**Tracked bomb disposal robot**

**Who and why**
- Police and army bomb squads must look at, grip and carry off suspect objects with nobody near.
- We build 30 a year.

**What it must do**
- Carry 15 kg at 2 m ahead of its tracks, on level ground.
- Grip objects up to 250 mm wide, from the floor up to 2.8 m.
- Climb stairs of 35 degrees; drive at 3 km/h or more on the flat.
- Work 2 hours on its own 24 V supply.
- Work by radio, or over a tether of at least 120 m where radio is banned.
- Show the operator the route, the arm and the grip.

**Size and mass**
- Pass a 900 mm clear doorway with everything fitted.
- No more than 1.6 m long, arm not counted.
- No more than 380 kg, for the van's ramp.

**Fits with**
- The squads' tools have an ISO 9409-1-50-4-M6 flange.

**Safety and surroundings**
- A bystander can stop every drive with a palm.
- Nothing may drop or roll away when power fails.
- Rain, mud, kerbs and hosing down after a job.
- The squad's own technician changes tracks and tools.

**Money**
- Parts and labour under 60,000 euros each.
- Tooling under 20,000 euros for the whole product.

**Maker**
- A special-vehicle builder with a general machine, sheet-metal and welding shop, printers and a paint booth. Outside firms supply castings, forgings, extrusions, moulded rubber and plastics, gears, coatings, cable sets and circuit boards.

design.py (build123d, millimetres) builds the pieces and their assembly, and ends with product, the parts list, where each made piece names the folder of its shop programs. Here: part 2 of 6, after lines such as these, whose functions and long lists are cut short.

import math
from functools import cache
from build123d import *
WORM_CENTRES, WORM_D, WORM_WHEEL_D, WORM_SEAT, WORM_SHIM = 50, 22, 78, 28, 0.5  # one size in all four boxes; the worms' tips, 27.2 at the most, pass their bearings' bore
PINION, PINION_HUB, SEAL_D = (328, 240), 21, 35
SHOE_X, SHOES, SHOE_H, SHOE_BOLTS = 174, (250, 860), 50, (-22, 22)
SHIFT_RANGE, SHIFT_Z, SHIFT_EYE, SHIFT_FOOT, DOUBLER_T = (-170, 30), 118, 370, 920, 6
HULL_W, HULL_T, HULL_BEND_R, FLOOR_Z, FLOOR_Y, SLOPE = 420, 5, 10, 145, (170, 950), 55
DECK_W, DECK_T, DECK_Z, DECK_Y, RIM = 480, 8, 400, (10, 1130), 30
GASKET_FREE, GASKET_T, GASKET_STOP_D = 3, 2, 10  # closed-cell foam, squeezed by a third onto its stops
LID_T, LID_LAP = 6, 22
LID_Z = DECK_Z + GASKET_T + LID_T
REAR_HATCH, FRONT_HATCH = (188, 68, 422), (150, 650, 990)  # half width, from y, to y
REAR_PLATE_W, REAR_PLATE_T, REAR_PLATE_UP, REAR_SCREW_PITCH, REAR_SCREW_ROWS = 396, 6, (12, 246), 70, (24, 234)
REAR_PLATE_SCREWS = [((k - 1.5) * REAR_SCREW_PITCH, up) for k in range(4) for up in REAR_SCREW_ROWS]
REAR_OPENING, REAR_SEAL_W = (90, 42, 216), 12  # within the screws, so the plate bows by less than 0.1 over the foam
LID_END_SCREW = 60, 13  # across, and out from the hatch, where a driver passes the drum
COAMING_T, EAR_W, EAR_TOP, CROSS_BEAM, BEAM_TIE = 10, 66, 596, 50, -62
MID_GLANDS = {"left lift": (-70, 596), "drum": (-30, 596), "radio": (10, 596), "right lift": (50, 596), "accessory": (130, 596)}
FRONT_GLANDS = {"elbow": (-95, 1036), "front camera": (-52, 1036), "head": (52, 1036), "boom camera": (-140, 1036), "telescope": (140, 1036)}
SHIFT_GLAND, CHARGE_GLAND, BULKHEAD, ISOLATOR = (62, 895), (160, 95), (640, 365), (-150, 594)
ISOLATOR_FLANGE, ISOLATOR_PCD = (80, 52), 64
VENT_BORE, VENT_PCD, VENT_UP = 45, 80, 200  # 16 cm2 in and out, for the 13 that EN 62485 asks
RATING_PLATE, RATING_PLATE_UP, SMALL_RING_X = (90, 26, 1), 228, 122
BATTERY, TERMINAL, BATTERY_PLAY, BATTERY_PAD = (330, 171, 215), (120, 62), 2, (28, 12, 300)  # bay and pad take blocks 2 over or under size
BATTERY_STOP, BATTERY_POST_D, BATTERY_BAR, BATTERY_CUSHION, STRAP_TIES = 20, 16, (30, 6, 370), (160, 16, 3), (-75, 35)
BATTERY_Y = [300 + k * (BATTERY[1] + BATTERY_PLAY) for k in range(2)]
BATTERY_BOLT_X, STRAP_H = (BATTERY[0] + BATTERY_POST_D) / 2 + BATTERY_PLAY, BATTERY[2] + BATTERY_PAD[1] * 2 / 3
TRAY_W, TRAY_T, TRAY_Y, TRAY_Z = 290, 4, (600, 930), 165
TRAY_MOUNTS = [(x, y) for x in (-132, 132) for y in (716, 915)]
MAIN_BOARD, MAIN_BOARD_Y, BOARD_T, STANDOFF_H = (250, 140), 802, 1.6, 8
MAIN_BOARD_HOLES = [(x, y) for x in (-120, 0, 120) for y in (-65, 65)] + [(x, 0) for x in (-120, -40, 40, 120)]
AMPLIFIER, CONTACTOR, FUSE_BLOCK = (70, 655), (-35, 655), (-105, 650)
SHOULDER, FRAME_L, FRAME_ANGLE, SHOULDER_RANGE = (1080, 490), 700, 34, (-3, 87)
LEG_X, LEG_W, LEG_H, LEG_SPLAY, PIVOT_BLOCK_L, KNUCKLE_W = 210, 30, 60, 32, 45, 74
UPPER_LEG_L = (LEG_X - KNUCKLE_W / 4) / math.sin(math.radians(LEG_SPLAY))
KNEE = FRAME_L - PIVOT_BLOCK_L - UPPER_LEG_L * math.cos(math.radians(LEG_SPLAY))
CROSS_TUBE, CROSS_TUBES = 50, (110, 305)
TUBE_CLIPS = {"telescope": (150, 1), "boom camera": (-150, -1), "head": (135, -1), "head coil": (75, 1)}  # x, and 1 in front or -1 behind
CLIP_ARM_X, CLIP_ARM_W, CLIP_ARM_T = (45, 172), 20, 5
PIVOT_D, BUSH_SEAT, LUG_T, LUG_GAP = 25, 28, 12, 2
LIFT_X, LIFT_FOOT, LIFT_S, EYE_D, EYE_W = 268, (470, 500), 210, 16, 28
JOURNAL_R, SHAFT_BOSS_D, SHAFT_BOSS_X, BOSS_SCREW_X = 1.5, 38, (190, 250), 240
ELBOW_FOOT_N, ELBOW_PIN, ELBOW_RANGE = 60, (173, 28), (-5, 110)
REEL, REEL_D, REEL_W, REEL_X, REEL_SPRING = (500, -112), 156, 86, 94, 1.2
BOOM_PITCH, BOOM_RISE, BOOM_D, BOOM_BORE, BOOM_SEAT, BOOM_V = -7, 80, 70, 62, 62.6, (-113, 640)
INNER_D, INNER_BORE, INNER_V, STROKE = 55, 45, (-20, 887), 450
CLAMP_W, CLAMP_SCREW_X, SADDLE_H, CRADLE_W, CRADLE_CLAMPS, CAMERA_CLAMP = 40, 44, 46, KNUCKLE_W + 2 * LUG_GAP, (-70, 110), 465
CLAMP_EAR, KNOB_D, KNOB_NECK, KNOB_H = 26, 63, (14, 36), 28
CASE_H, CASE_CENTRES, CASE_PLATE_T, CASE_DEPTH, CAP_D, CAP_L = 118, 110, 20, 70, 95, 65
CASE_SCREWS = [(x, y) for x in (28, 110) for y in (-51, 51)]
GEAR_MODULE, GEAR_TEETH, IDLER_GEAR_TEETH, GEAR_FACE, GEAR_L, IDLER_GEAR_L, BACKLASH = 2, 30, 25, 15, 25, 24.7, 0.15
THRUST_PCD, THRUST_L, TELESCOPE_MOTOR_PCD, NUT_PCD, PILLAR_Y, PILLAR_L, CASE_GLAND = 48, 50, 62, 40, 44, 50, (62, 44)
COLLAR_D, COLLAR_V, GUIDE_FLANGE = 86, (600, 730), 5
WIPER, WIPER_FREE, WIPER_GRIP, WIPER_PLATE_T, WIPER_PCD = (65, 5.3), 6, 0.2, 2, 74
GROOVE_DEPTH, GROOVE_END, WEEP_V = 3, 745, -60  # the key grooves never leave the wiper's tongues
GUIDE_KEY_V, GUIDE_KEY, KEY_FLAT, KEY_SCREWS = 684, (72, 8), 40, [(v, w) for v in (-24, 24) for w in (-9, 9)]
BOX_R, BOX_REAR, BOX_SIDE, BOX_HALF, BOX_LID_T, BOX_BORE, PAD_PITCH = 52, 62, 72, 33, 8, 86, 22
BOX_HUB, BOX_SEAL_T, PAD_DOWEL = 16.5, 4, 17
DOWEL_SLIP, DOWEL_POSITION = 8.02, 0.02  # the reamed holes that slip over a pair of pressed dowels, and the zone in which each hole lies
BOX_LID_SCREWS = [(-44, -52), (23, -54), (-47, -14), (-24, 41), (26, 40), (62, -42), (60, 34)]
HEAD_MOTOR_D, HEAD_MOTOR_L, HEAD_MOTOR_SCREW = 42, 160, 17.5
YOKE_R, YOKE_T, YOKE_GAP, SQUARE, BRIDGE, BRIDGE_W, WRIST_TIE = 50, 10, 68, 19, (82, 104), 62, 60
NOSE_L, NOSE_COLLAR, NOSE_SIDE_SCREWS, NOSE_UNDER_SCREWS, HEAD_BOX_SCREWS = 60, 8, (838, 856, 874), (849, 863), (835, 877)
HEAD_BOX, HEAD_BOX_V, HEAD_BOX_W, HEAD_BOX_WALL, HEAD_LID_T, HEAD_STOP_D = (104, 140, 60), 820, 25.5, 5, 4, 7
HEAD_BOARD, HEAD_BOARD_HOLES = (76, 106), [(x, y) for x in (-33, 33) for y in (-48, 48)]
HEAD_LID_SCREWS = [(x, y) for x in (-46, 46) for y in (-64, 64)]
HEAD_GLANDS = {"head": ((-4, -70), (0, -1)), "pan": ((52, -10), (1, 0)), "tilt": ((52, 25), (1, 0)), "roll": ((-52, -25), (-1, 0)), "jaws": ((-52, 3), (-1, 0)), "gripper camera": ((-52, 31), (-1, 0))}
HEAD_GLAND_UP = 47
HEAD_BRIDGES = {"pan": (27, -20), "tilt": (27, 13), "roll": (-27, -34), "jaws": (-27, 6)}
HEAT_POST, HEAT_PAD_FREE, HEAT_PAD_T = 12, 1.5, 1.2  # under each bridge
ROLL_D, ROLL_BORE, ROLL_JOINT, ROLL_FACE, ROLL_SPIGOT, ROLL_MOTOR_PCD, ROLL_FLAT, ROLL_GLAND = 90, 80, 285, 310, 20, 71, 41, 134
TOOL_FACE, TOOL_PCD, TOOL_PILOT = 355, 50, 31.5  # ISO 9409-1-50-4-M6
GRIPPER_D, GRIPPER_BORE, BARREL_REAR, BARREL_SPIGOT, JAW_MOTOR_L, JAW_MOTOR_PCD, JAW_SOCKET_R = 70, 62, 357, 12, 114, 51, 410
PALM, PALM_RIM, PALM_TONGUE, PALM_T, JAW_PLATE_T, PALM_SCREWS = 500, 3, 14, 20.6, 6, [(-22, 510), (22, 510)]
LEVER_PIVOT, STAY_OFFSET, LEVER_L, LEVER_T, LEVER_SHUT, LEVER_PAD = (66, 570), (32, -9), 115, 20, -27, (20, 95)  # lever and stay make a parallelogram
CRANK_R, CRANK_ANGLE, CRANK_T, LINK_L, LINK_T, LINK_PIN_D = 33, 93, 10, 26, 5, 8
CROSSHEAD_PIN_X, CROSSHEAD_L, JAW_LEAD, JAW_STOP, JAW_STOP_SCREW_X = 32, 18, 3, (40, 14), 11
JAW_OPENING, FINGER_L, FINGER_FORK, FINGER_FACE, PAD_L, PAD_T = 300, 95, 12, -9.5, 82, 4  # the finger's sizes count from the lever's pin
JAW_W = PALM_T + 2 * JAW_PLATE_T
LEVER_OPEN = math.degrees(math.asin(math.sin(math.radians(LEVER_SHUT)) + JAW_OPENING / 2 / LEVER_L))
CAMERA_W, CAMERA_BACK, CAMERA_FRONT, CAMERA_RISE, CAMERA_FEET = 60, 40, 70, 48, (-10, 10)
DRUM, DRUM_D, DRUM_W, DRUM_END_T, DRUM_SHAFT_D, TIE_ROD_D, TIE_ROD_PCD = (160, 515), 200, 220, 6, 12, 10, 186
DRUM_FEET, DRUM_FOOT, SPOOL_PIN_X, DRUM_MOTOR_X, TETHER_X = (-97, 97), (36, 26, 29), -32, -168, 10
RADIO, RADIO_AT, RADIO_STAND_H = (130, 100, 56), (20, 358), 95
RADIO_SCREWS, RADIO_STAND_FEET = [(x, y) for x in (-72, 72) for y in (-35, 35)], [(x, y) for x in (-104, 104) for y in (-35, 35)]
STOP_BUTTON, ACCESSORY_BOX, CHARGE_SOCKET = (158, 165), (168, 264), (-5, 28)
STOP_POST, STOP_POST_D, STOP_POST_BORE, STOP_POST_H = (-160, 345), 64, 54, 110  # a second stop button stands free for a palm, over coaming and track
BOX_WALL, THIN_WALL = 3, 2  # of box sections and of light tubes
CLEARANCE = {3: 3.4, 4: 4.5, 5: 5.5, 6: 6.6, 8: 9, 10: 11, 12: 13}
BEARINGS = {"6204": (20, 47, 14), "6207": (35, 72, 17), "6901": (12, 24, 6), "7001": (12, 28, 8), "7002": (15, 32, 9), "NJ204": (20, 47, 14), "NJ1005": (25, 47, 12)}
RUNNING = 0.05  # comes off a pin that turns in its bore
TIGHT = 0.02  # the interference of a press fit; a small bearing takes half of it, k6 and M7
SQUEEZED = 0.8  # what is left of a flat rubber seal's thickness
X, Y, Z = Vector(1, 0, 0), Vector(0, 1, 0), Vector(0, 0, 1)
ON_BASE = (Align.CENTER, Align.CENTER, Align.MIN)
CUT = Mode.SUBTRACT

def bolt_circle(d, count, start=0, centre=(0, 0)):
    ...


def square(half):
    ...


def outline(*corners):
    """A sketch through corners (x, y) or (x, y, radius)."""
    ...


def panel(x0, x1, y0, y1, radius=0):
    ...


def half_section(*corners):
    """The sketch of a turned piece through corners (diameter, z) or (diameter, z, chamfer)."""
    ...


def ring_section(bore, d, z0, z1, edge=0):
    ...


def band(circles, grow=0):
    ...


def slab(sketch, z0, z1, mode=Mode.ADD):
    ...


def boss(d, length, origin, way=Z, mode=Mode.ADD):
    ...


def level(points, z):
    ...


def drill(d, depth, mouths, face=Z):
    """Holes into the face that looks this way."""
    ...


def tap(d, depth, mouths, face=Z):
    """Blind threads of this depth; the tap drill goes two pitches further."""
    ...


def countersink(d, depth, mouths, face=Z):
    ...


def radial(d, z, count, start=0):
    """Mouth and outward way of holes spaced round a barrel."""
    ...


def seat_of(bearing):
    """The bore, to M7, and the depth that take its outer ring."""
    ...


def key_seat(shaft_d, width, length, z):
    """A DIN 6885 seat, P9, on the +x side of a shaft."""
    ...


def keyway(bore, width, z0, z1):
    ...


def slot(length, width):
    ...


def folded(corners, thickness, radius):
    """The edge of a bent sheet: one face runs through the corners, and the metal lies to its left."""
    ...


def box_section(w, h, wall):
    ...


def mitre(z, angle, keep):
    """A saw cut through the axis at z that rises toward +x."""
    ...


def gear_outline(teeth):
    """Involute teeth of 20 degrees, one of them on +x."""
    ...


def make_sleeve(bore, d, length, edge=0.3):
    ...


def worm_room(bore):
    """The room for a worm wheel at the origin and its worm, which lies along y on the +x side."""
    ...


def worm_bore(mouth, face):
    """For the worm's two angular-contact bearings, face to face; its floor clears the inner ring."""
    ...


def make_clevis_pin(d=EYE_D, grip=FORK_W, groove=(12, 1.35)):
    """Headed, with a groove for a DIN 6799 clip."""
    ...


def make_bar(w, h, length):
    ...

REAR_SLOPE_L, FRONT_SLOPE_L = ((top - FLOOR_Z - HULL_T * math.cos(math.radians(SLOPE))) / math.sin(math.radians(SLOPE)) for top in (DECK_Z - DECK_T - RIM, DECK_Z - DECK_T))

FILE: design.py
REAR_WAY, FRONT_WAY = Vector(-1, 0).rotate(Axis.Z, -SLOPE), Vector(1, 0).rotate(Axis.Z, SLOPE)
BELLY = [tuple(Vector(FLOOR_Y[0], FLOOR_Z) + REAR_WAY * REAR_SLOPE_L)[:2], (FLOOR_Y[0], FLOOR_Z), (FLOOR_Y[1], FLOOR_Z), tuple(Vector(FLOOR_Y[1], FLOOR_Z) + FRONT_WAY * FRONT_SLOPE_L)[:2]]
REAR_WALL = Plane((0, FLOOR_Y[0], FLOOR_Z), x_dir=X, z_dir=X.cross(Vector(0, REAR_WAY.X, REAR_WAY.Y)))
FRONT_VENT = Plane((0, *tuple(Vector(*BELLY[2]) + FRONT_WAY * VENT_UP)[:2]), x_dir=X, z_dir=(0, FRONT_WAY.Y, -FRONT_WAY.X))
VENT_SCREWS = bolt_circle(VENT_PCD, 4, 45)
SHOE_HOLES = [(side * SHOE_X, y + dy) for side in (1, -1) for y in SHOES for dy in SHOE_BOLTS]
BATTERY_BOLTS = [(side * BATTERY_BOLT_X, y) for y in BATTERY_Y for side in (1, -1)]


def hatch(size, grow=0):
    half, y0, y1 = size
    return panel(-half - grow, half + grow, y0 - grow, y1 + grow, 12)


def make_hull_belly():
    inside = FLOOR_Z + HULL_T
    with BuildPart() as belly:
        extrude(Plane.YZ * folded(BELLY, HULL_T, HULL_BEND_R), HULL_W / 2 - HULL_T, both=True)
        extrude(REAR_WALL * hatch(REAR_OPENING), -HULL_T, mode=CUT)
        drill(5, HULL_T, [REAR_WALL.from_local_coords(point) for point in REAR_PLATE_SCREWS], REAR_WALL.z_dir)
        drill(VENT_BORE, HULL_T, [FRONT_VENT.origin], FRONT_VENT.z_dir)
        drill(4, HULL_T, [FRONT_VENT.from_local_coords(point) for point in VENT_SCREWS], FRONT_VENT.z_dir)
        drill(CLEARANCE[8], HULL_T, level(SHOE_HOLES + BATTERY_BOLTS, inside))
        drill(CLEARANCE[10], HULL_T, [(0, SHIFT_FOOT, inside)])
        drill(5, HULL_T, level(TRAY_MOUNTS, inside))
        drill(16, HULL_T, [(*SHIFT_GLAND, inside)])
    return belly.part


def make_floor_doubler():
    """Spreads the push of the shift actuator's foot."""
    with BuildPart() as doubler:
        slab(panel(-40, 40, -60, 18, 8), 0, DOUBLER_T)
        drill(CLEARANCE[10], DOUBLER_T, [(0, 0, DOUBLER_T)])
    return doubler.part


def make_hull_side():
    under, rim_front, corner = DECK_Z - DECK_T, DECK_Y[0] + RIM, HULL_BEND_R + HULL_T
    with BuildPart() as side:
        slab(outline(BELLY[0], (*BELLY[1], corner), (*BELLY[2], corner), BELLY[3], (BELLY[3][0], under), (rim_front, under), (rim_front, under - RIM), (BELLY[0][0], under - RIM)), -HULL_T / 2, HULL_T / 2)
        drill(20, HULL_T, [(*BULKHEAD, HULL_T / 2)])  # M20 x 1.5
    return side.part


def make_rear_rim():
    with BuildPart() as rim:
        Box(RIM, RIM, DECK_W)
        tap(6, 12, [(-RIM / 2, 0, z) for z in (-34, 34, SMALL_RING_X)], -X)
    return rim.part


def hatch_screws(size):
    half, y0, y1 = size[0] + LID_LAP / 2, size[1] - LID_LAP / 2, size[2] + LID_LAP / 2
    return [(x, y) for x in (-half, half) for y in (y0, y0 + 0.4 * (y1 - y0), y1)] + [(0, y1)] + [(side * LID_END_SCREW[0], size[1] - LID_END_SCREW[1]) for side in (1, -1)]


def make_deck():
    with BuildPart() as deck:
        slab(panel(-DECK_W / 2, DECK_W / 2, *DECK_Y, 3), -DECK_T, 0)
        for size in (REAR_HATCH, FRONT_HATCH):
            slab(hatch(size), -DECK_T, 0, CUT)
            drill(6, DECK_T, level(hatch_screws(size), 0))
        drill(16, DECK_T, level([*MID_GLANDS.values(), *FRONT_GLANDS.values()], 0))  # M16 x 1.5
        drill(44, DECK_T, [(*ISOLATOR, 0)])
        drill(5, DECK_T, level(bolt_circle(ISOLATOR_PCD, 2, 0, ISOLATOR) + [(x, DECK_Y[1] - 20) for x in CAMERA_FEET], 0))
        drill(3, DECK_T, level(bolt_circle(19, 2, 90, CHARGE_SOCKET), 0))
    return deck.part


def make_lid_gasket(size):
    with BuildPart() as gasket:
        slab(hatch(size, LID_LAP), 0, GASKET_FREE)
        slab(hatch(size), 0, GASKET_FREE, CUT)
        drill(GASKET_STOP_D + 0.2, GASKET_FREE, level(hatch_screws(size), GASKET_FREE))
    return gasket.part


def make_gasket_stop():
    return make_sleeve(CLEARANCE[6], GASKET_STOP_D, GASKET_T, 0)


def make_isolator_gasket():
    free = GASKET_T / SQUEEZED
    with BuildPart() as gasket:
        slab(slot(*ISOLATOR_FLANGE), 0, free)
        drill(44, free, [(0, 0, free)])
        drill(CLEARANCE[5], free, level(bolt_circle(ISOLATOR_PCD, 2), free))
    return gasket.part


def make_rear_lid_gasket():
    return make_lid_gasket(REAR_HATCH)


def make_front_lid_gasket():
    return make_lid_gasket(FRONT_HATCH)


def make_front_lid(size=FRONT_HATCH):
    with BuildPart() as lid:
        slab(hatch(size, LID_LAP), -LID_T, 0)
        drill(CLEARANCE[6], LID_T, level(hatch_screws(size), 0))
    return lid.part


DRUM_FOOT_PLACES = [(side * (DRUM_W - DRUM_FOOT[0]) / 2, DRUM[0] + y) for side in (1, -1) for y in DRUM_FEET]
DRUM_BRACKET_FEET = [(DRUM_MOTOR_X + 28, DRUM[0] + y) for y in (-24, 24)]
RADIO_STAND_PLACES = [(RADIO_AT[0] + x, RADIO_AT[1] + y) for x, y in RADIO_STAND_FEET]
ACCESSORY_FEET = bolt_circle(84, 2, 90, ACCESSORY_BOX)


def make_rear_lid():
    with BuildPart() as lid:
        add(make_front_lid(REAR_HATCH))
        drill(6, LID_T, level(DRUM_FOOT_PLACES + DRUM_BRACKET_FEET, 0))
        drill(5, LID_T, level(RADIO_STAND_PLACES + ACCESSORY_FEET, 0))
        drill(22.3, LID_T, [(*STOP_BUTTON, 0)])  # IEC 60947-5-1 D22
        drill(STOP_POST_BORE, LID_T, [(*STOP_POST, 0)])
        drill(16, LID_T, [(*CHARGE_GLAND, 0)])
        drill(VENT_BORE, LID_T, [(*RADIO_AT, 0)])  # the batteries' upper vent stands under the radio
        drill(4, LID_T, level(moved(VENT_SCREWS, RADIO_AT), 0))
    return lid.part


def make_stop_post():
    """Welded on the rear lid; the button's contacts hang inside it."""
    roof = STOP_POST_H - LID_T
    with BuildPart() as post:
        revolve(half_section((STOP_POST_BORE, 0, 0.5), (STOP_POST_D, 0), (STOP_POST_D, STOP_POST_H, 3), (22.3, STOP_POST_H), (22.3, roof), (STOP_POST_BORE, roof)))  # IEC 60947-5-1 D22
    return post.part


def make_rear_plate():
    with BuildPart() as plate:
        slab(panel(-REAR_PLATE_W / 2, REAR_PLATE_W / 2, *REAR_PLATE_UP, 8), 0, REAR_PLATE_T)
        drill(CLEARANCE[5], REAR_PLATE_T, level(REAR_PLATE_SCREWS, REAR_PLATE_T))
    return plate.part


def make_rating_plate():
    w, h, t = RATING_PLATE
    with BuildPart() as plate:
        slab(panel(-w / 2, w / 2, -h, 0, 2), 0, t)
    return plate.part


def make_rear_plate_gasket():
    """Wide under the two rows of screws, and narrow down the sides between them."""
    reach, side, lap, (low, high) = 1.5 * REAR_SCREW_PITCH + LID_LAP / 2, REAR_OPENING[0] + REAR_SEAL_W, LID_LAP / 2, REAR_SCREW_ROWS
    edge = [(reach, low - lap), (reach, low + lap), (side, low + lap), (side, high - lap), (reach, high - lap), (reach, high + lap)]
    with BuildPart() as gasket:
        slab(outline(*[(x, up, 5) for x, up in edge], *[(-x, up, 5) for x, up in edge[::-1]]), 0, GASKET_FREE)
        slab(hatch(REAR_OPENING), 0, GASKET_FREE, CUT)
        drill(GASKET_STOP_D + 0.2, GASKET_FREE, level(REAR_PLATE_SCREWS, GASKET_FREE))
    return gasket.part


EAR_HOLE = (DECK_Y[0] + 4 + EAR_W / 2, EAR_TOP - 20)


def make_coaming():
    """Stands on the deck's edge: a guard ear at the rear, the lug for the actuators' shaft at the front."""
    rear, top, lug = DECK_Y[0] + 4, DECK_Z + 32, 34
    y, z = LIFT_FOOT
    with BuildPart() as coaming:
        slab(outline((rear, DECK_Z), (y + lug, DECK_Z), (y + lug, z + lug, 26), (y - lug, z + lug, 26), (y - lug - 50, top, 20), (rear + EAR_W, top, 12),
                     (rear + EAR_W, EAR_TOP, 32), (rear, EAR_TOP, 32)), -COAMING_T / 2, COAMING_T / 2)
        drill(PIVOT_D, COAMING_T, [(y, z, COAMING_T / 2)])
        drill(5, lug, [(y, z + lug, 0)], Y)
        drill(CLEARANCE[12], COAMING_T, [(*EAR_HOLE, COAMING_T / 2)])
    return coaming.part


def make_cross_beam():
    with BuildPart() as beam:
        extrude(box_section(CROSS_BEAM, CROSS_BEAM, BOX_WALL), DECK_W / 2 - COAMING_T, both=True)
    return beam.part


def make_shoulder_lug():
    rise = SHOULDER[1] - DECK_Z
    with BuildPart() as lug:
        slab(outline((-90, -rise), (45, -rise), (30, 32, 28), (-24, 32, 28)), -LUG_T / 2, LUG_T / 2)
        drill(PIVOT_D, LUG_T, [(0, 0, LUG_T / 2)])
    return lug.part


def make_battery_bar():
    return make_bar(*BATTERY_BAR)


def make_battery_pad():
    w, t, length = BATTERY_PAD
    return make_bar(length, w, t)


def make_battery_cushion():
    """Takes up the bay's play at the stops, at the posts and between the blocks."""
    return make_bar(*BATTERY_CUSHION)


def make_battery_post():
    with BuildPart() as post:
        boss(BATTERY_POST_D, STRAP_H, (0, 0, 0))
        tap(8, 18, [(0, 0, 0)], -Z)
    return post.part


def make_battery_stop():
    return make_bar(BATTERY_STOP, BATTERY_STOP, 240)


AMPLIFIER_FEET = [(x, y) for x in (-58, 58) for y in (-40, 40)]
BLOCK_FEET = [(0, -40), (0, 40)]


def moved(points, by):
    return [(x + by[0], y + by[1]) for x, y in points]


def make_equipment_tray():
    with BuildPart() as tray:
        slab(panel(-TRAY_W / 2, TRAY_W / 2, *TRAY_Y, 10), 0, TRAY_T)
        drill(CLEARANCE[5], TRAY_T, level(TRAY_MOUNTS, TRAY_T))
        drill(32, TRAY_T, [(*SHIFT_GLAND, TRAY_T)])
        drill(3, TRAY_T, level(moved(MAIN_BOARD_HOLES, (0, MAIN_BOARD_Y)), TRAY_T))
        drill(4, TRAY_T, level(moved(AMPLIFIER_FEET, AMPLIFIER) + moved(BLOCK_FEET, CONTACTOR) + moved(BLOCK_FEET, FUSE_BLOCK), TRAY_T))
    return tray.part


def make_main_board(size=MAIN_BOARD, holes=MAIN_BOARD_HOLES):
    with BuildPart() as board:
        Box(*size, BOARD_T, align=ON_BASE)
        drill(3.2, BOARD_T, level(holes, BOARD_T))
    return board.part


def make_head_board():
    return make_main_board(HEAD_BOARD, HEAD_BOARD_HOLES)


# ================================================================ Lift frame


def make_foot_block(width=LEG_W):
    with BuildPart() as block:
        with BuildSketch():
            Circle(LEG_H / 2)
            add(panel(0, PIVOT_BLOCK_L, -LEG_H / 2, LEG_H / 2))
            Circle(BUSH_SEAT / 2, mode=CUT)
        extrude(amount=width / 2, both=True)
    return block.part


def make_knuckle():
    return make_foot_block(KNUCKLE_W)


def make_lower_leg():
    """z is s, and +x is outboard."""
    with BuildPart() as leg:
        slab(box_section(LEG_W, LEG_H, BOX_WALL), PIVOT_BLOCK_L, KNEE + LEG_W)
        mitre(KNEE, LEG_SPLAY / 2, Keep.BOTTOM)
        drill(SHAFT_BOSS_D + 0.2, LEG_W, [(LEG_W / 2, 0, LIFT_S)], X)
        drill(4.5, BOX_WALL, [(-LEG_W / 2, 0, PIVOT_BLOCK_L + 18)], -X)  # vent
    return leg.part


def make_upper_leg():
    with BuildPart() as leg:
        slab(box_section(LEG_W, LEG_H, BOX_WALL), -LEG_W, UPPER_LEG_L + LEG_W)
        mitre(0, -LEG_SPLAY / 2, Keep.TOP)
        mitre(UPPER_LEG_L, -LEG_SPLAY, Keep.BOTTOM)
    return leg.part


def make_cross_tube():
    with BuildPart() as tube:
        extrude(box_section(CROSS_TUBE, CROSS_TUBE, BOX_WALL), LEG_X - LEG_W / 2, both=True)
        for x, side in TUBE_CLIPS.values():
            drill(7, BOX_WALL, [(side * CROSS_TUBE / 2, 0, x)], X * side)  # for an M5 rivet nut
    return tube.part


def make_actuator_lug():
    foot = CROSS_TUBE / 2 - ELBOW_FOOT_N
    with BuildPart() as lug:
        slab(outline((-19, foot), (19, foot), (19, 19, 18), (-19, 19, 18)), -5, 5)
        drill(EYE_D, 10, [(0, 0, 5)])
    return lug.part


def make_actuator_shaft():
    """Carries an eye of each lift actuator on its ends. Its fillets see 190 MPa at full reach and 375 in a jolt of 2 g; the bar yields at 750, and bears 400 without end."""
    shoulder, end, d, journal = LIFT_X - EYE_W / 2, LIFT_X + EYE_W / 2, PIVOT_D - RUNNING, EYE_D - RUNNING
    with BuildPart() as shaft:
        revolve(half_section((0, -end), (journal, -end, 0.5), (journal, -shoulder), (d, -shoulder, 0.5), (d, shoulder, 0.5), (journal, shoulder), (journal, end, 0.5), (0, end)))
        fillet([edge for edge in shaft.edges().filter_by(GeomType.CIRCLE) if abs(edge.radius - journal / 2) < 0.01 and abs(edge.arc_center.Z) < shoulder + 0.01], JOURNAL_R)
        for side in (1, -1):
            tap(8, 17, [(0, 0, side * end)], Z * side)
    return shaft.part


def make_shaft_boss():
    """Welded through a leg and reamed in line with its fellow; a set screw holds the actuators' shaft, which can be drawn out."""
    with BuildPart() as sleeve:
        revolve(ring_section(PIVOT_D, SHAFT_BOSS_D, *SHAFT_BOSS_X))
        drill(8, SHAFT_BOSS_D / 2, [(SHAFT_BOSS_D / 2, 0, BOSS_SCREW_X)], X)
    return sleeve.part


def make_clip_arm():
    """Stands out from an upper leg, and holds the far end of a coiled lead."""
    with BuildPart() as arm:
        slab(panel(*CLIP_ARM_X, -CLIP_ARM_W / 2, CLIP_ARM_W / 2, 4), 0, CLIP_ARM_T)
        drill(5, CLIP_ARM_T, [(TUBE_CLIPS["telescope"][0], 0, CLIP_ARM_T)])
    return arm.part


def make_shoulder_pin(block=LEG_W):
    end, d = -block - 2 * (LUG_GAP + LUG_T), PIVOT_D - RUNNING
    with BuildPart() as pin:
        revolve(half_section((0, 6), (36, 6, 1.5), (36, 0), (d, 0), (d, end, 1), (0, end)))
        tap(8, 16, [(0, 0, end)], -Z)
    return pin.part


def make_elbow_pin():
    return make_shoulder_pin(KNUCKLE_W)


def make_cradle_pin():
    return make_clevis_pin(grip=CRADLE_W + 2 * LUG_T)


def make_eye_spacer():
    return make_sleeve(EYE_D + 0.2, 22, (CRADLE_W - EYE_W) / 2)


def make_reel_bracket():
    """x is s, and y is n."""
    s, n, root, under = *REEL, CROSS_TUBES[1], -CROSS_TUBE / 2
    with BuildPart() as bracket:
        slab(outline((root - 19, under), (root - 19, under - 35, 15), (s + 14, n - 34, 20), (s + 32, n + 14, 20), (root + 19, under - 12, 8), (root + 19, under)), 0, 6)
        drill(12, 6, [(s, n, 6)])
    return bracket.part


def make_reel_axle():
    end = 4 + REEL_W + REEL_SPRING
    with BuildPart() as axle:
        revolve(half_section((0, -6), (11.9, -6, 0.5), (11.9, 0), (26, 0), (26, 4), (16, 4), (16, end, 0.5), (0, end)))
        tap(10, 17, [(0, 0, end)])
    return axle.part


def make_wire_reel():
    """Two bays for accessory wire, and a knob to wind it by."""
    core, flange = 90, 4
    with BuildPart() as reel:
        revolve(ring_section(16.5, core, 0, REEL_W))
        for z in (0, (REEL_W - flange) / 2, REEL_W - flange):
            revolve(ring_section(core, REEL_D, z, z + flange))
        revolve(ring_section(26, core - 8, 0, REEL_W - flange), mode=CUT)
        drill(18, flange, level(bolt_circle(56, 5), REEL_W))
        boss(14, 10, (62, 0, REEL_W))
    return reel.part


# ================================================================ Boom

SADDLE_SCREWS = [(v + dv, BOOM_RISE - SADDLE_H + 10) for v in CRADLE_CLAMPS for dv in (-10, 10)]
CRADLE_CLIP, HEAD_CLIP, CLIP_POST_L = (20, 46), (38, -HEAD_BOX[1] / 2, 24), 20


def make_cradle_cheek():
    """The elbow's axis is the origin, x is v."""
    rear, top, under = CRADLE_CLAMPS[0] - 24, 60, 20
    v, w = ELBOW_PIN
    with BuildPart() as cheek:
        slab(outline((rear, top, 5), (rear, under + 6, 5), (-36, under, 10), (-28, -30, 26), (28, -30, 26), (36, under, 10), (v - 40, under, 20), (v - 12, w - 20, 16),
                     (v + 20, w - 20, 16), (v + 20, top - 20, 20), (v - 20, top, 20)), -LUG_T / 2, LUG_T / 2)
        drill(PIVOT_D, LUG_T, [(0, 0, LUG_T / 2)])
        drill(EYE_D, LUG_T, [(v, w, LUG_T / 2)])
        drill(CLEARANCE[8], LUG_T, level(SADDLE_SCREWS, LUG_T / 2))
        drill(5, LUG_T, [(*CRADLE_CLIP, LUG_T / 2)])
    return cheek.part


def clamp_saddle():
    """The lower half of a split clamp on the boom's axis; the halves stand 1 apart."""
    ear, half = CLAMP_SCREW_X + 10, CRADLE_W / 2
    with BuildPart() as saddle:
        slab(outline((-half, -SADDLE_H, 3), (half, -SADDLE_H, 3), (half, -13, 6.5), (ear, -13, 2), (ear, -0.5), (-ear, -0.5), (-ear, -13, 2), (-half, -13, 6.5)), -CLAMP_W / 2, CLAMP_W / 2)
        drill(BOOM_D, CLAMP_W, [(0, 0, CLAMP_W / 2)])
        drill(8, 20, [(side * CLAMP_SCREW_X, -0.5, 0) for side in (1, -1)], Y)
    return saddle.part


def make_cradle_saddle():
    with BuildPart() as saddle:
        add(clamp_saddle())
        for side in (1, -1):
            tap(8, 15, [(side * CRADLE_W / 2, 10 - SADDLE_H, z) for z in (-10, 10)], X * side)
        drill(7, SADDLE_H, [(0, -SADDLE_H, WEEP_V - CRADLE_CLAMPS[0])], -Y)  # under the boom's drain
    return saddle.part


def make_camera_saddle():
    with BuildPart() as saddle:
        add(clamp_saddle())
        drill(5, 15, [(x, -SADDLE_H, 0) for x in CAMERA_FEET], -Y)
    return saddle.part


def make_clamp_cap():
    ear, ear_top = CLAMP_SCREW_X + 10, CLAMP_EAR
    with BuildPart() as cap:
        slab(outline((-ear, 0.5), (ear, 0.5), (ear, ear_top, 2), (33, ear_top, 7), (19, 43, 26), (-19, 43, 26), (-33, ear_top, 7), (-ear, ear_top, 2)), -CLAMP_W / 2, CLAMP_W / 2)
        drill(BOOM_D, CLAMP_W, [(0, 0, CLAMP_W / 2)])
        drill(CLEARANCE[8], ear_top, [(side * CLAMP_SCREW_X, ear_top, 0) for side in (1, -1)], Y)
    return cap.part


TUBE_SCREWS = BOOM_V[0] + 12, COLLAR_V[0] + 12
BOOM_SEATS = (BOOM_V[0], BOOM_V[0] + THRUST_L + 2), (BOOM_V[1] - 22, BOOM_V[1])  # honed for the thrust housing and the front guide


def nose_screws(d):
    return [(way * d / 2 + Z * v, way) for way, row in ((X, NOSE_SIDE_SCREWS), (-Y, NOSE_UNDER_SCREWS)) for v in row]


def make_outer_boom():
    with BuildPart() as tube:
        revolve(ring_section(BOOM_BORE, BOOM_D, *BOOM_V))
        for seat in BOOM_SEATS:
            revolve(ring_section(0, BOOM_SEAT, *seat), mode=CUT)
        for mouth, face in radial(BOOM_D, TUBE_SCREWS[0], 4):
            drill(CLEARANCE[6], 6, [mouth], face)
        for mouth, face in radial(BOOM_D, TUBE_SCREWS[1], 6):
            drill(5, 6, [mouth], face)
        drill(4, 6, [(0, -BOOM_D / 2, WEEP_V)], -Y)  # it breathes and drains ahead of the thrust bearings
    return tube.part


def make_inner_boom():
    """+y is up: a guide key's groove lies on each side, the flat for the head box on top."""
    start, width = GUIDE_KEY_V - STROKE - GUIDE_KEY[0] / 2, GUIDE_KEY[1]
    with BuildPart() as tube:
        revolve(ring_section(INNER_BORE, INNER_D, *INNER_V))
        slab(panel(-20, 20, HEAD_BOX_W, INNER_D), HEAD_BOX_V - HEAD_BOX[1] / 2 - 1, INNER_V[1], CUT)
        for mouth, face in radial(INNER_D, 6, 4, 45):
            countersink(5, 7, [mouth], face)
        for mouth, face in nose_screws(INNER_D):
            countersink(6, 7, [mouth], face)
        for side in (1, -1):
            extrude(Plane((side * (INNER_D / 2 - GROOVE_DEPTH), 0, (start + GROOVE_END) / 2), x_dir=Z, z_dir=X * side) * slot(GROOVE_END - start, width + 0.1), 5, mode=CUT)
            drill(CLEARANCE[6], 7, [(0, side * INNER_D / 2, v) for v in HEAD_BOX_SCREWS], Y * side)
    return tube.part


WIPER_SCREWS = bolt_circle(WIPER_PCD, 4, 45)

def boom_collar_blank():
    (rear, front), guide, (wiper_d, wiper_t) = COLLAR_V, BOOM_V[1] + GUIDE_FLANGE, WIPER
    with BuildPart() as blank:
        revolve(half_section((BOOM_D + 0.2, rear, 0.5), (COLLAR_D, rear, 3), (COLLAR_D, front, 2), (wiper_d, front, 0.5), (wiper_d, front - wiper_t), (INNER_D + 1, front - wiper_t),
                             (INNER_D + 1, guide), (BOOM_BORE + 4, guide), (BOOM_BORE + 4, BOOM_V[1]), (BOOM_D + 0.2, BOOM_V[1])))
    return blank.part


def make_boom_collar():
    length, width = GUIDE_KEY
    with BuildPart() as collar:
        add(boom_collar_blank())
        for side in (1, -1):
            slab(panel(*sorted((side * KEY_FLAT, side * COLLAR_D)), -30, 30), GUIDE_KEY_V - length / 2 - 4, COLLAR_V[1], CUT)
            extrude(Plane((0, 0, GUIDE_KEY_V), x_dir=Z, z_dir=X * side) * slot(length + 0.1, width + 0.1), COLLAR_D, mode=CUT)
            tap(4, 8, [(side * KEY_FLAT, w, GUIDE_KEY_V + v) for v, w in KEY_SCREWS], X * side)
        for mouth, face in radial(COLLAR_D, TUBE_SCREWS[1], 6):
            drill(CLEARANCE[5], 10, [mouth], face)
        tap(4, 10, level(WIPER_SCREWS, COLLAR_V[1]))
    return collar.part


def make_boom_wiper():
    """Stretched over the inner boom's nose; its two tongues fill the key grooves and wipe them."""
    floor, half = INNER_D / 2 - GROOVE_DEPTH - WIPER_GRIP, GUIDE_KEY[1] / 2 + WIPER_GRIP
    with BuildPart() as wiper:
        revolve(ring_section(INNER_D - 2 * WIPER_GRIP, WIPER[0], 0, WIPER_FREE))
        for side in (1, -1):
            slab(panel(*sorted((side * floor, side * (INNER_D / 2 + 1))), -half, half), 0, WIPER_FREE)
    return wiper.part


def make_wiper_plate():
    with BuildPart() as plate:
        revolve(ring_section(INNER_D + 1, COLLAR_D - 2, 0, WIPER_PLATE_T))
        drill(CLEARANCE[4], WIPER_PLATE_T, level(WIPER_SCREWS, WIPER_PLATE_T))
    return plate.part


def make_guide_key():
    """Two greased keys face each other, so the panned head's 180 N m is a pure couple of 3.5 kN, 22 MPa on their flanks."""
    half = GUIDE_KEY[0] / 2 + 2
    with BuildPart() as key:
        slab(panel(-half, half, -14, 14, 4), 0, 4)
        slab(slot(*GUIDE_KEY), INNER_D / 2 - GROOVE_DEPTH + 0.2 - KEY_FLAT, 0)
        drill(CLEARANCE[4], 4, level(KEY_SCREWS, 4))
    return key.part


def make_front_guide():
    """Its flange is trapped between the boom's end and the collar."""
    with BuildPart() as guide:
        revolve(half_section((INNER_D + 0.3, -20, 0.5), (BOOM_SEAT - 0.1, -20, 0.5), (BOOM_SEAT - 0.1, 0), (BOOM_BORE + 3.9, 0), (BOOM_BORE + 3.9, GUIDE_FLANGE, 0.5), (INNER_D + 0.3, GUIDE_FLANGE, 0.5)))
    return guide.part


def make_rear_guide():
    return make_sleeve(50.1, BOOM_BORE - 0.3, 25, 1)


def make_nut_carrier():
    """Plugs the inner boom's rear end, at z = 0, and carries the rear guide and the lead nut."""
    with BuildPart() as carrier:
        revolve(half_section((30.1, -25, 0.5), (50, -25, 0.5), (50, 0), (INNER_BORE - 0.2, 0), (INNER_BORE - 0.2, 40, 1), (22, 40), (22, 12), (30.1, 12)))
        tap(5, 12, level(bolt_circle(NUT_PCD, 4), -25), -Z)
        for mouth, face in radial(INNER_BORE, 6 - INNER_V[0], 4, 45):
            drill(5, 13, [mouth], face)
    return carrier.part


def make_thrust_housing():
    seat, width = seat_of("7002")
    with BuildPart() as housing:
        revolve(half_section((seat, 0, 0.5), (BOOM_SEAT - 0.1, 0, 0.5), (BOOM_SEAT - 0.1, THRUST_L, 1), (seat, THRUST_L, 0.5), (seat, THRUST_L - width), (round(seat) - 5, THRUST_L - width), (round(seat) - 5, width), (seat, width)))
        tap(6, 13, level(bolt_circle(THRUST_PCD, 4, 45), 0), -Z)
        for mouth, face in radial(BOOM_SEAT, TUBE_SCREWS[0] - BOOM_V[0], 4):
            tap(6, 10, [mouth], face)
    return housing.part


def make_thrust_spacer():
    """Faced to match the housing's shoulders, so the gear's nut clamps the inner rings and not the balls."""
    return make_sleeve(15.2, 20, THRUST_L - 2 * BEARINGS["7002"][2])


def case_outline(grow=0):
    return band([(0, 0, CASE_H / 2), (CASE_CENTRES, 0, CASE_H / 2)], grow)


def make_end_case_plate():
    """z runs rearward from the boom's end."""
    top = CASE_PLATE_T
    with BuildPart() as plate:
        slab(case_outline(), 0, top)
        drill(27, top, [(0, 0, top)])
        drill(40, top, [(CASE_CENTRES, 0, top)])
        drill(CLEARANCE[6], top, level(bolt_circle(THRUST_PCD, 4, 45) + bolt_circle(TELESCOPE_MOTOR_PCD, 4, 45, (CASE_CENTRES, 0)), top))
        drill(10, top, [(CASE_CENTRES / 2, 0, top)])
        drill(16, top, [(*CASE_GLAND, top)])
        drill(CLEARANCE[4], top, level(CASE_SCREWS, top))
        tap(5, 11, [(0, side * PILLAR_Y, top) for side in (1, -1)])
    return plate.part


def make_end_case_cover():
    wall = 3
    with BuildPart() as cover:
        slab(case_outline(), 0, CASE_DEPTH)
        fillet(cover.edges().group_by(Axis.Z)[-1], 4)
        boss(CAP_D, CAP_L, (0, 0, CASE_DEPTH))
        fillet(cover.edges().group_by(Axis.Z)[-1], 4)
        slab(case_outline(-wall), 0, CASE_DEPTH - wall, CUT)
        boss(CAP_D - 2 * wall, CAP_L, (0, 0, CASE_DEPTH - wall), mode=CUT)
        for point in CASE_SCREWS:
            boss(12, CASE_DEPTH - wall, (*point, 0))
        drill(5, 12, level(CASE_SCREWS, 0), -Z)  # for M4 heat-set inserts
    return cover.part


def gear_blank(teeth, bore, length=GEAR_L):
    tip_d = GEAR_MODULE * (teeth + 2)
    with BuildPart() as blank:
        revolve(half_section((bore, 0, 0.5), (26, 0, 0.5), (26, GEAR_L - GEAR_FACE), (tip_d, GEAR_L - GEAR_FACE), (tip_d, length), (bore, length, 0.5)))
    return blank.part


def make_idler_gear(teeth=IDLER_GEAR_TEETH, bore=12, length=IDLER_GEAR_L):
    with BuildPart() as gear:
        revolve(half_section((0, 0), (26, 0, 0.5), (26, length), (0, length)))
        slab(gear_outline(teeth), GEAR_L - GEAR_FACE, length)
        revolve(half_section((0, 0), (bore + 1, 0), (bore, 0.5), (bore, length - 0.5), (bore + 1, length), (0, length)), mode=CUT)
    return gear.part


def make_telescope_gear():
    with BuildPart() as gear:
        add(make_idler_gear(GEAR_TEETH, 15, GEAR_L))
        keyway(15, 5, 0, GEAR_L)
    return gear.part


def make_gear_spacer():
    return make_sleeve(15.2, 20, CASE_PLATE_T + 0.5)


def make_encoder_bridge():
    with BuildPart() as bridge:
        slab(band([(0, -PILLAR_Y, 7), (12, 0, 12), (0, PILLAR_Y, 7), (-12, 0, 12)]), 0, 3)
        drill(12, 3, [(0, 0, 3)])
        drill(CLEARANCE[5], 3, [(0, side * PILLAR_Y, 3) for side in (1, -1)])
        drill(CLEARANCE[3], 3, level(bolt_circle(30, 2), 3))
    return bridge.part


# ================================================================ Head and gripper

PAD_SCREWS, PAD_DOWELS = square(PAD_PITCH / 2), [(0, -PAD_DOWEL), (0, PAD_DOWEL)]  # four M8 keep the face shut up to 320 N m, and two dowels take the twist
NOSE_DOWELS, BARREL_DOWELS = level(PAD_DOWELS, NOSE_COLLAR), level(PAD_DOWELS, BRIDGE[1])
BOX_DOWELS = [(x, -BOX_REAR, z) for x in (0, -PAD_PITCH) for _, z in PAD_DOWELS]
BRIDGE_DOWELS = [(x, 0, BRIDGE[1] - BRIDGE[0]) for _, x in PAD_DOWELS]


def make_boom_nose():
    with BuildPart() as nose:
        revolve(half_section((0, -NOSE_L), (INNER_BORE - 0.2, -NOSE_L, 1), (INNER_BORE - 0.2, 0), (50, 0), (50, NOSE_COLLAR, 0.5), (0, NOSE_COLLAR)))
        drill(CLEARANCE[8], NOSE_L + NOSE_COLLAR, level(PAD_SCREWS, NOSE_COLLAR))
        drill(DOWEL_SLIP, 9, NOSE_DOWELS)
        drill(CLEARANCE[6], INNER_BORE, [(0, INNER_BORE / 2, v - INNER_V[1]) for v in HEAD_BOX_SCREWS], Y)
        for mouth, face in nose_screws(INNER_BORE):
            tap(6, 13, [mouth - Z * INNER_V[1]], face)
    return nose.part


def worm_box_outline():
    with BuildSketch(mode=Mode.PRIVATE) as shape:
        add(band([(-BOX_R + 5, -BOX_REAR + 5, 5), (BOX_SIDE - 2, -BOX_REAR + 2, 2), (BOX_SIDE - 14, 28, 14), (0, 0, BOX_R)]))
    return shape.sketch


def make_worm_box():
    """The output axis is z, forward is +y, and the worm lies on the +x side."""
    top = BOX_HALF - BOX_LID_T
    seat, width = seat_of("NJ1005")
    with BuildPart() as box:
        slab(worm_box_outline(), -BOX_HALF, top)
        slab(worm_room(BOX_BORE), -BOX_HUB, top, CUT)
        drill(seat, width, [(0, 0, -BOX_HUB)])
        drill(SEAL_D, BOX_HALF, [(0, 0, 0)])
        worm_bore((WORM_CENTRES, -BOX_REAR, 0), -Y)
        tap(4, 10, level(BOX_LID_SCREWS, top))
        tap(4, 9, [(WORM_CENTRES + a, -BOX_REAR, b) for a, b in square(HEAD_MOTOR_SCREW)], -Y)
        tap(8, 14, [(k * PAD_PITCH, -BOX_REAR, side * PAD_PITCH / 2) for k in (-1.5, -0.5, 0.5) for side in (1, -1)], -Y)
        drill(8, 13, BOX_DOWELS, -Y)
    return box.part


def make_worm_box_lid():
    seat, width = seat_of("NJ1005")
    with BuildPart() as lid:
        slab(worm_box_outline(), BOX_HALF - BOX_LID_T, BOX_HALF)
        boss(BOX_BORE - RUNNING, BOX_HALF - BOX_HUB, (0, 0, BOX_HUB))
        drill(seat, width, [(0, 0, BOX_HUB)], -Z)
        drill(SEAL_D, BOX_LID_T, [(0, 0, BOX_HALF)])
        countersink(4, BOX_LID_T, level(BOX_LID_SCREWS, BOX_HALF))
    return lid.part


def output_shaft_blank():
    end = YOKE_GAP / 2 + YOKE_T - 0.3
    with BuildPart() as blank:
        revolve(ring_section(0, 25 + TIGHT / 2, -end, end, 0.5))
        for side in (1, -1):
            tap(8, 16, [(0, 0, side * end)], Z * side)
    return blank.part


def make_output_shaft():
    with BuildPart() as shaft:
        add(output_shaft_blank())
        with BuildSketch(Plane.XY.offset(YOKE_GAP / 2), Plane.YX.offset(YOKE_GAP / 2)):  # the squares that drive the yoke
            Rectangle(30, 30)
            Rectangle(SQUARE - RUNNING, SQUARE - RUNNING, mode=CUT)
        extrude(amount=YOKE_T, mode=CUT)
        key_seat(25, 8, 32, 0)
    return shaft.part


YOKE_SCREWS = [(x, sum(BRIDGE) / 2) for x in (-23, 23)]


def make_yoke_cheek():
    with BuildPart() as cheek:
        slab(band([(0, 0, YOKE_R), (BRIDGE_W / 2 - 2, BRIDGE[1] - 4, 4), (2 - BRIDGE_W / 2, BRIDGE[1] - 4, 4)]), 0, YOKE_T)
        slab(panel(-SQUARE / 2, SQUARE / 2, -SQUARE / 2, SQUARE / 2), 0, YOKE_T, CUT)
        drill(CLEARANCE[8], YOKE_T, level(YOKE_SCREWS, YOKE_T))
    return cheek.part


def make_yoke_bridge():
    """Joins the two cheeks, which lie on its y faces; the next link bolts to its +z face."""
    thick = BRIDGE[1] - BRIDGE[0]
    with BuildPart() as bridge:
        Box(BRIDGE_W, YOKE_GAP, thick, align=ON_BASE)
        drill(CLEARANCE[8], thick, level(PAD_SCREWS, 0), -Z)
        drill(14, 9, level(PAD_SCREWS, 0), -Z)
        drill(DOWEL_SLIP, 9, BRIDGE_DOWELS)
        for side in (1, -1):
            tap(8, 18, [(x, side * YOKE_GAP / 2, thick / 2) for x, _ in YOKE_SCREWS], Y * side)
    return bridge.part


def head_box_room():
    w, length = (size / 2 - HEAD_BOX_WALL for size in HEAD_BOX[:2])
    return panel(-w, w, -length, length, 24)


def heat_post():
    return panel(-HEAT_POST / 2, HEAT_POST / 2, -HEAT_POST / 2, HEAT_POST / 2, 2)


def make_head_box():
    """Posts in its floor take the heat of the board's four bridges."""
    (w, length, h), wall = HEAD_BOX, HEAD_BOX_WALL
    with BuildPart() as box:
        slab(panel(-w / 2, w / 2, -length / 2, length / 2, 6), 0, h)
        slab(head_box_room(), wall, h, CUT)
        for point in HEAD_BRIDGES.values():
            slab(Pos(*point) * heat_post(), wall, wall + STANDOFF_H - HEAT_PAD_T)
        tap(4, 12, level(HEAD_LID_SCREWS, h))
        drill(3, wall, level(HEAD_BOARD_HOLES, wall))
        drill(6, wall, [(0, v - HEAD_BOX_V, wall) for v in HEAD_BOX_SCREWS])
        drill(5, 3 * wall, [HEAD_CLIP], -Y)
        for point, face in HEAD_GLANDS.values():
            drill(16, wall + 3, [(*point, HEAD_GLAND_UP)], Vector(*face))
    return box.part


def make_head_box_lid(thickness=HEAD_LID_T, hole=CLEARANCE[4]):
    with BuildPart() as lid:
        slab(panel(-HEAD_BOX[0] / 2, HEAD_BOX[0] / 2, -HEAD_BOX[1] / 2, HEAD_BOX[1] / 2, 6), 0, thickness)
        drill(hole, thickness, level(HEAD_LID_SCREWS, thickness))
    return lid.part


def make_head_box_gasket():
    """Of the hatches' foam: the lid bows by less than a tenth of its squeeze."""
    with BuildPart() as gasket:
        add(make_head_box_lid(GASKET_FREE, HEAD_STOP_D + 0.2))
        slab(head_box_room(), 0, GASKET_FREE, CUT)
    return gasket.part


def make_head_box_stop():
    return make_sleeve(CLEARANCE[4], HEAD_STOP_D, GASKET_T, 0)


def roll_barrel_blank():
    floor = BRIDGE[1] + 14
    with BuildPart() as blank:
        revolve(half_section((0, BRIDGE[1]), (ROLL_D, BRIDGE[1], 6), (ROLL_D, ROLL_JOINT, 0.5), (ROLL_BORE, ROLL_JOINT, 0.5), (ROLL_BORE, floor), (0, floor)))
    return blank.part


def make_roll_barrel():
    """z is r, +y is up, and +x is the robot's left."""
    with BuildPart() as barrel:
        add(roll_barrel_blank())
        drill(8, 14, level(PAD_SCREWS, BRIDGE[1]) + BARREL_DOWELS, -Z)
        drill(16, 8, [(ROLL_D / 2, 0, ROLL_GLAND)], X)
        for mouth, face in radial(ROLL_D, ROLL_JOINT - ROLL_SPIGOT / 2, 4, 45):
            drill(CLEARANCE[6], 7, [mouth], face)
    return barrel.part


def roll_head_blank():
    seat, width = seat_of("NJ204")
    rear = ROLL_JOINT - ROLL_SPIGOT
    with BuildPart() as blank:
        revolve(half_section((seat, rear, 0.5), (ROLL_BORE - 0.1, rear, 0.5), (ROLL_BORE - 0.1, ROLL_JOINT), (ROLL_D, ROLL_JOINT), (ROLL_D, ROLL_FACE, 1), (seat, ROLL_FACE, 0.5),
                             (seat, ROLL_FACE - width), (round(seat) - 6, ROLL_FACE - width), (round(seat) - 6, rear + 6 + width), (seat, rear + 6 + width)))
    return blank.part


def make_roll_head():
    with BuildPart() as head:
        add(roll_head_blank())
        slab(panel(-30, 30, ROLL_FLAT, ROLL_D), ROLL_JOINT, ROLL_FACE, CUT)
        tap(5, 10, [(x, ROLL_FLAT, ROLL_FACE - 9) for x in CAMERA_FEET], Y)
        tap(4, 10, level(bolt_circle(ROLL_MOTOR_PCD, 4), ROLL_JOINT - ROLL_SPIGOT), -Z)
        tap(4, 9, level(bolt_circle(74, 2), ROLL_FACE))
        for mouth, face in radial(ROLL_BORE, ROLL_JOINT - ROLL_SPIGOT / 2, 4, 45):
            tap(6, 11, [mouth], face)
    return head.part


def roll_spindle_blank():
    rear, flange = ROLL_JOINT - ROLL_SPIGOT + 2.5, TOOL_FACE - 10
    groove, seat = rear + 2.2, 20 + TIGHT / 2
    with BuildPart() as blank:
        revolve(half_section((12, rear, 0.5), (seat, rear, 0.5), (seat, groove), (19, groove), (19, groove + 1.3), (seat, groove + 1.3), (seat, ROLL_FACE), (25, ROLL_FACE), (25, flange),
                             (63, flange, 0.5), (63, TOOL_FACE, 0.5), (TOOL_PILOT, TOOL_FACE, 0.5), (TOOL_PILOT, TOOL_FACE - 5), (12, TOOL_FACE - 5)))
    return blank.part


def make_roll_spindle():
    """Ends in the tool flange, ISO 9409-1-50-4-M6."""
    with BuildPart() as spindle:
        add(roll_spindle_blank())
        keyway(12, 4, 0, TOOL_FACE)
        drill(6, 10, level(bolt_circle(TOOL_PCD, 4, 45) + [(0, TOOL_PCD / 2)], TOOL_FACE))
    return spindle.part


BARREL_SCREWS = BARREL_REAR + BARREL_SPIGOT / 2, PALM - BARREL_SPIGOT / 2


def make_tool_adapter():
    """Stays on the tool flange; the gripper comes off it whole, by four screws from outside and one plug."""
    front = BARREL_REAR + BARREL_SPIGOT
    with BuildPart() as adapter:
        revolve(half_section((0, TOOL_FACE - 4), (TOOL_PILOT - RUNNING, TOOL_FACE - 4, 0.5), (TOOL_PILOT - RUNNING, TOOL_FACE), (GRIPPER_D, TOOL_FACE, 0.5), (GRIPPER_D, BARREL_REAR),
                             (GRIPPER_BORE - 0.1, BARREL_REAR), (GRIPPER_BORE - 0.1, front, 0.5), (0, front)))
        drill(CLEARANCE[6], front - TOOL_FACE, level(bolt_circle(TOOL_PCD, 4, 45), front))
        drill(6.1, 6, [(0, TOOL_PCD / 2, TOOL_FACE)], -Z)
        for mouth, face in radial(GRIPPER_BORE, BARREL_SCREWS[0], 4, 20):
            tap(5, 10, [mouth], face)
    return adapter.part


def make_gripper_barrel():
    with BuildPart() as barrel:
        revolve(ring_section(GRIPPER_BORE, GRIPPER_D, BARREL_REAR, PALM, 0.5))
        drill(8, 6, [(0, -GRIPPER_D / 2, JAW_SOCKET_R)], -Y)
        for mouth, face in radial(GRIPPER_D, BARREL_SCREWS[0], 4, 20) + radial(GRIPPER_D, BARREL_SCREWS[1], 4, 45):
            drill(CLEARANCE[5], 6, [mouth], face)
    return barrel.part


def palm_blank(face=PALM + PALM_RIM + PALM_TONGUE):
    rear = PALM - BARREL_SPIGOT
    with BuildPart() as blank:
        revolve(half_section((32, rear, 0.5), (GRIPPER_BORE - 0.1, rear, 0.5), (GRIPPER_BORE - 0.1, PALM), (GRIPPER_D, PALM), (GRIPPER_D, face), (14, face), (14, rear + 12), (32, rear + 12)))
    return blank.part


def make_palm():
    rear, face, front = PALM - BARREL_SPIGOT, PALM + PALM_RIM, PALM + PALM_RIM + PALM_TONGUE
    with BuildPart() as palm:
        add(palm_blank(face))
        slab(panel(-31, 31, -PALM_T / 2, PALM_T / 2, 2), face, front)
        drill(14, front - rear, [(0, 0, front)])
        drill(6, PALM_T, [(x, PALM_T / 2, r) for x, r in PALM_SCREWS], Y)
        tap(4, 10, level(bolt_circle(JAW_MOTOR_PCD, 4), rear), -Z)
        for mouth, way in radial(GRIPPER_BORE, BARREL_SCREWS[1], 4, 45):
            tap(5, 10, [mouth], way)
    return palm.part


def crank_pin(swing):
    return Vector(*LEVER_PIVOT) + Vector(0, CRANK_R).rotate(Axis.Z, CRANK_ANGLE - swing)


def crosshead_at(swing):
    pin = crank_pin(swing)
    return pin.Y - math.sqrt(LINK_L**2 - (pin.X - CROSSHEAD_PIN_X) ** 2)


CROSSHEAD_R = crosshead_at(LEVER_SHUT)
JAW_STROKE = round(crosshead_at(LEVER_OPEN) - CROSSHEAD_R, 1)
JAW_STOP_R = CROSSHEAD_R + JAW_STROKE + (CROSSHEAD_L + JAW_STOP[1]) / 2
JAW_PLATE_SCREWS = PALM_SCREWS + [(side * JAW_STOP_SCREW_X, JAW_STOP_R) for side in (1, -1)]
JAW_PIVOTS = Vector(*LEVER_PIVOT), Vector(*LEVER_PIVOT) + Vector(*STAY_OFFSET)
LEVER_WAY = Y.rotate(Axis.Z, -LEVER_SHUT)


def make_jaw_plate():
    """x is across the jaws, and y is r."""
    stay, front = JAW_PIVOTS[1], JAW_STOP_R + JAW_STOP[1] / 2
    half = [(40, PALM + PALM_RIM + 0.5, 5), (stay.X + 12, stay.Y - 8, 10), (stay.X + 12, stay.Y + 9, 10), (54, front, 20)]
    with BuildPart() as plate:
        slab(outline(*half, *[(-x, r, radius) for x, r, radius in half[::-1]]), -JAW_PLATE_T / 2, JAW_PLATE_T / 2)
        drill(10, JAW_PLATE_T, [(side * pivot.X, pivot.Y, JAW_PLATE_T / 2) for side in (1, -1) for pivot in JAW_PIVOTS])
        drill(CLEARANCE[6], JAW_PLATE_T, level(JAW_PLATE_SCREWS, JAW_PLATE_T / 2))
    return plate.part


def make_jaw_stop():
    """Ties the plates, and stalls the motor at full opening with all of the crosshead's thread still on the screw."""
    with BuildPart() as stop:
        Box(*JAW_STOP, PALM_T)
        fillet(stop.edges().filter_by(Axis.Z), 2)
        drill(6, PALM_T, [(side * JAW_STOP_SCREW_X, 0, PALM_T / 2) for side in (1, -1)])
    return stop.part


def make_finger_lever():
    """A bell crank; x runs from its pivot to the finger."""
    pin = Vector(CRANK_R, 0).rotate(Axis.Z, CRANK_ANGLE)
    with BuildPart() as lever:
        slab(band([(0, 0, 10), (LEVER_L, 0, 10)]), -LEVER_T / 2, LEVER_T / 2)
        slab(outline((-10, 0), (16, 0), (16, 10), (10, 10, 5.5), (pin.X + 9, pin.Y + 9, 8), (pin.X - 9, pin.Y + 9, 8)), -CRANK_T / 2, CRANK_T / 2)
        drill(10, LEVER_T, [(x, 0, LEVER_T / 2) for x in (0, LEVER_L)])
        drill(LINK_PIN_D, CRANK_T, [pin + Z * (CRANK_T / 2)])
    return lever.part


def make_finger_stay():
    with BuildPart() as stay:
        slab(band([(0, 0, 9), (LEVER_L, 0, 9)]), -LEVER_T / 2, LEVER_T / 2)
        drill(10, LEVER_T, [(x, 0, LEVER_T / 2) for x in (0, LEVER_L)])
    return stay.part


def make_finger():
    """Its forked heel takes the lever, at the origin, and the stay."""
    x, r = STAY_OFFSET
    with BuildPart() as finger:
        slab(outline((FINGER_FACE, -8, 7), (x + 10, r - 13, 9), (x + 10, FINGER_FORK + 8, 8), (FINGER_FACE + 20, 44, 40), (FINGER_FACE + 10, FINGER_L, 5), (FINGER_FACE, FINGER_L)), -JAW_W / 2, JAW_W / 2)
        slab(panel(FINGER_FACE, x + 10, r - 13, FINGER_FORK), -PALM_T / 2, PALM_T / 2, CUT)
        drill(10, JAW_W, level([(0, 0), STAY_OFFSET], JAW_W / 2))
    return finger.part


def make_finger_pad():
    return make_bar(PAD_L, math.floor(JAW_W), PAD_T)


def make_lever_pad():
    """Grips a pipe that is taken deep in the jaws."""
    return make_bar(LEVER_PAD[1] - LEVER_PAD[0], LEVER_T, PAD_T)


def make_finger_pin():
    return make_clevis_pin(10, JAW_W, (8, 1.05))


def make_finger_link():
    with BuildPart() as link:
        slab(band([(0, 0, 8), (LINK_L, 0, 8)]), -LINK_T / 2, LINK_T / 2)
        drill(LINK_PIN_D + 0.1, LINK_T, [(x, 0, LINK_T / 2) for x in (0, LINK_L)])
    return link.part


def make_crosshead():
    """The nut of the jaw screw, Tr12 x 3; it slides between the jaw plates, which also keep the links on its ears."""
    half, ear = CROSSHEAD_L / 2, CROSSHEAD_PIN_X + 9
    with BuildPart() as crosshead:
        slab(panel(-ear, ear, -half, half, 8), -CRANK_T / 2, CRANK_T / 2)
        Box(2 * (CROSSHEAD_PIN_X - 11), CROSSHEAD_L, PALM_T - 0.3)
        drill(LINK_PIN_D, CRANK_T, [(side * CROSSHEAD_PIN_X, 0, CRANK_T / 2) for side in (1, -1)])
        drill(12, CROSSHEAD_L, [(0, half, 0)], Y)
    return crosshead.part


CAMERA_YOKE = [(-CAMERA_W / 2 - 3, CAMERA_RISE + 14), (-CAMERA_W / 2 - 3, 0), (CAMERA_W / 2 + 3, 0), (CAMERA_W / 2 + 3, CAMERA_RISE + 14)], 3, 4


def make_camera_yoke():
    t = CAMERA_YOKE[1]
    half = CAMERA_W / 2 + t
    with BuildPart() as yoke:
        extrude(Plane.XZ * folded(*CAMERA_YOKE), 15, both=True)
        fillet(yoke.edges().filter_by(Axis.X).group_by(Axis.Z)[-1], 12)
        drill(CLEARANCE[5], t, [(x, 0, t) for x in CAMERA_FEET])
        drill(CLEARANCE[6], 2 * half, [(half, 0, CAMERA_RISE)], X)
    return yoke.part


# ================================================================ Rear deck

TIE_RODS = bolt_circle(TIE_ROD_PCD, 4, 45)
DRUM_FOOT_SCREWS = [(y, LID_Z - DRUM[1] + 20) for y in DRUM_FEET]


def make_drum_end():
    foot, t = LID_Z - DRUM[1], DRUM_END_T / 2
    with BuildPart() as end:
        with BuildSketch():
            Circle(DRUM_D / 2 + 2)
            add(outline((-110, foot, 3), (110, foot, 3), (110, foot + 34, 8), (0, 0), (-110, foot + 34, 8)))
        extrude(amount=t, both=True)
        drill(seat_of("6901")[0], DRUM_END_T, [(0, 0, t)])
        drill(CLEARANCE[5], DRUM_END_T, level(TIE_RODS, t))
        drill(CLEARANCE[6], DRUM_END_T, level(DRUM_FOOT_SCREWS, t))
        drill(4, DRUM_END_T, level(bolt_circle(44, 2), t))
        drill(5, DRUM_END_T, [(0, up, t) for up in (50, 80)])
    return end.part


def make_drum_shell():
    with BuildPart() as shell:
        revolve(ring_section(DRUM_D - 2 * THIN_WALL, DRUM_D, -DRUM_W / 2, DRUM_W / 2))
        drill(20, 5, [(DRUM_D / 2, 0, TETHER_X)], X)  # the tether's way out
    return shell.part
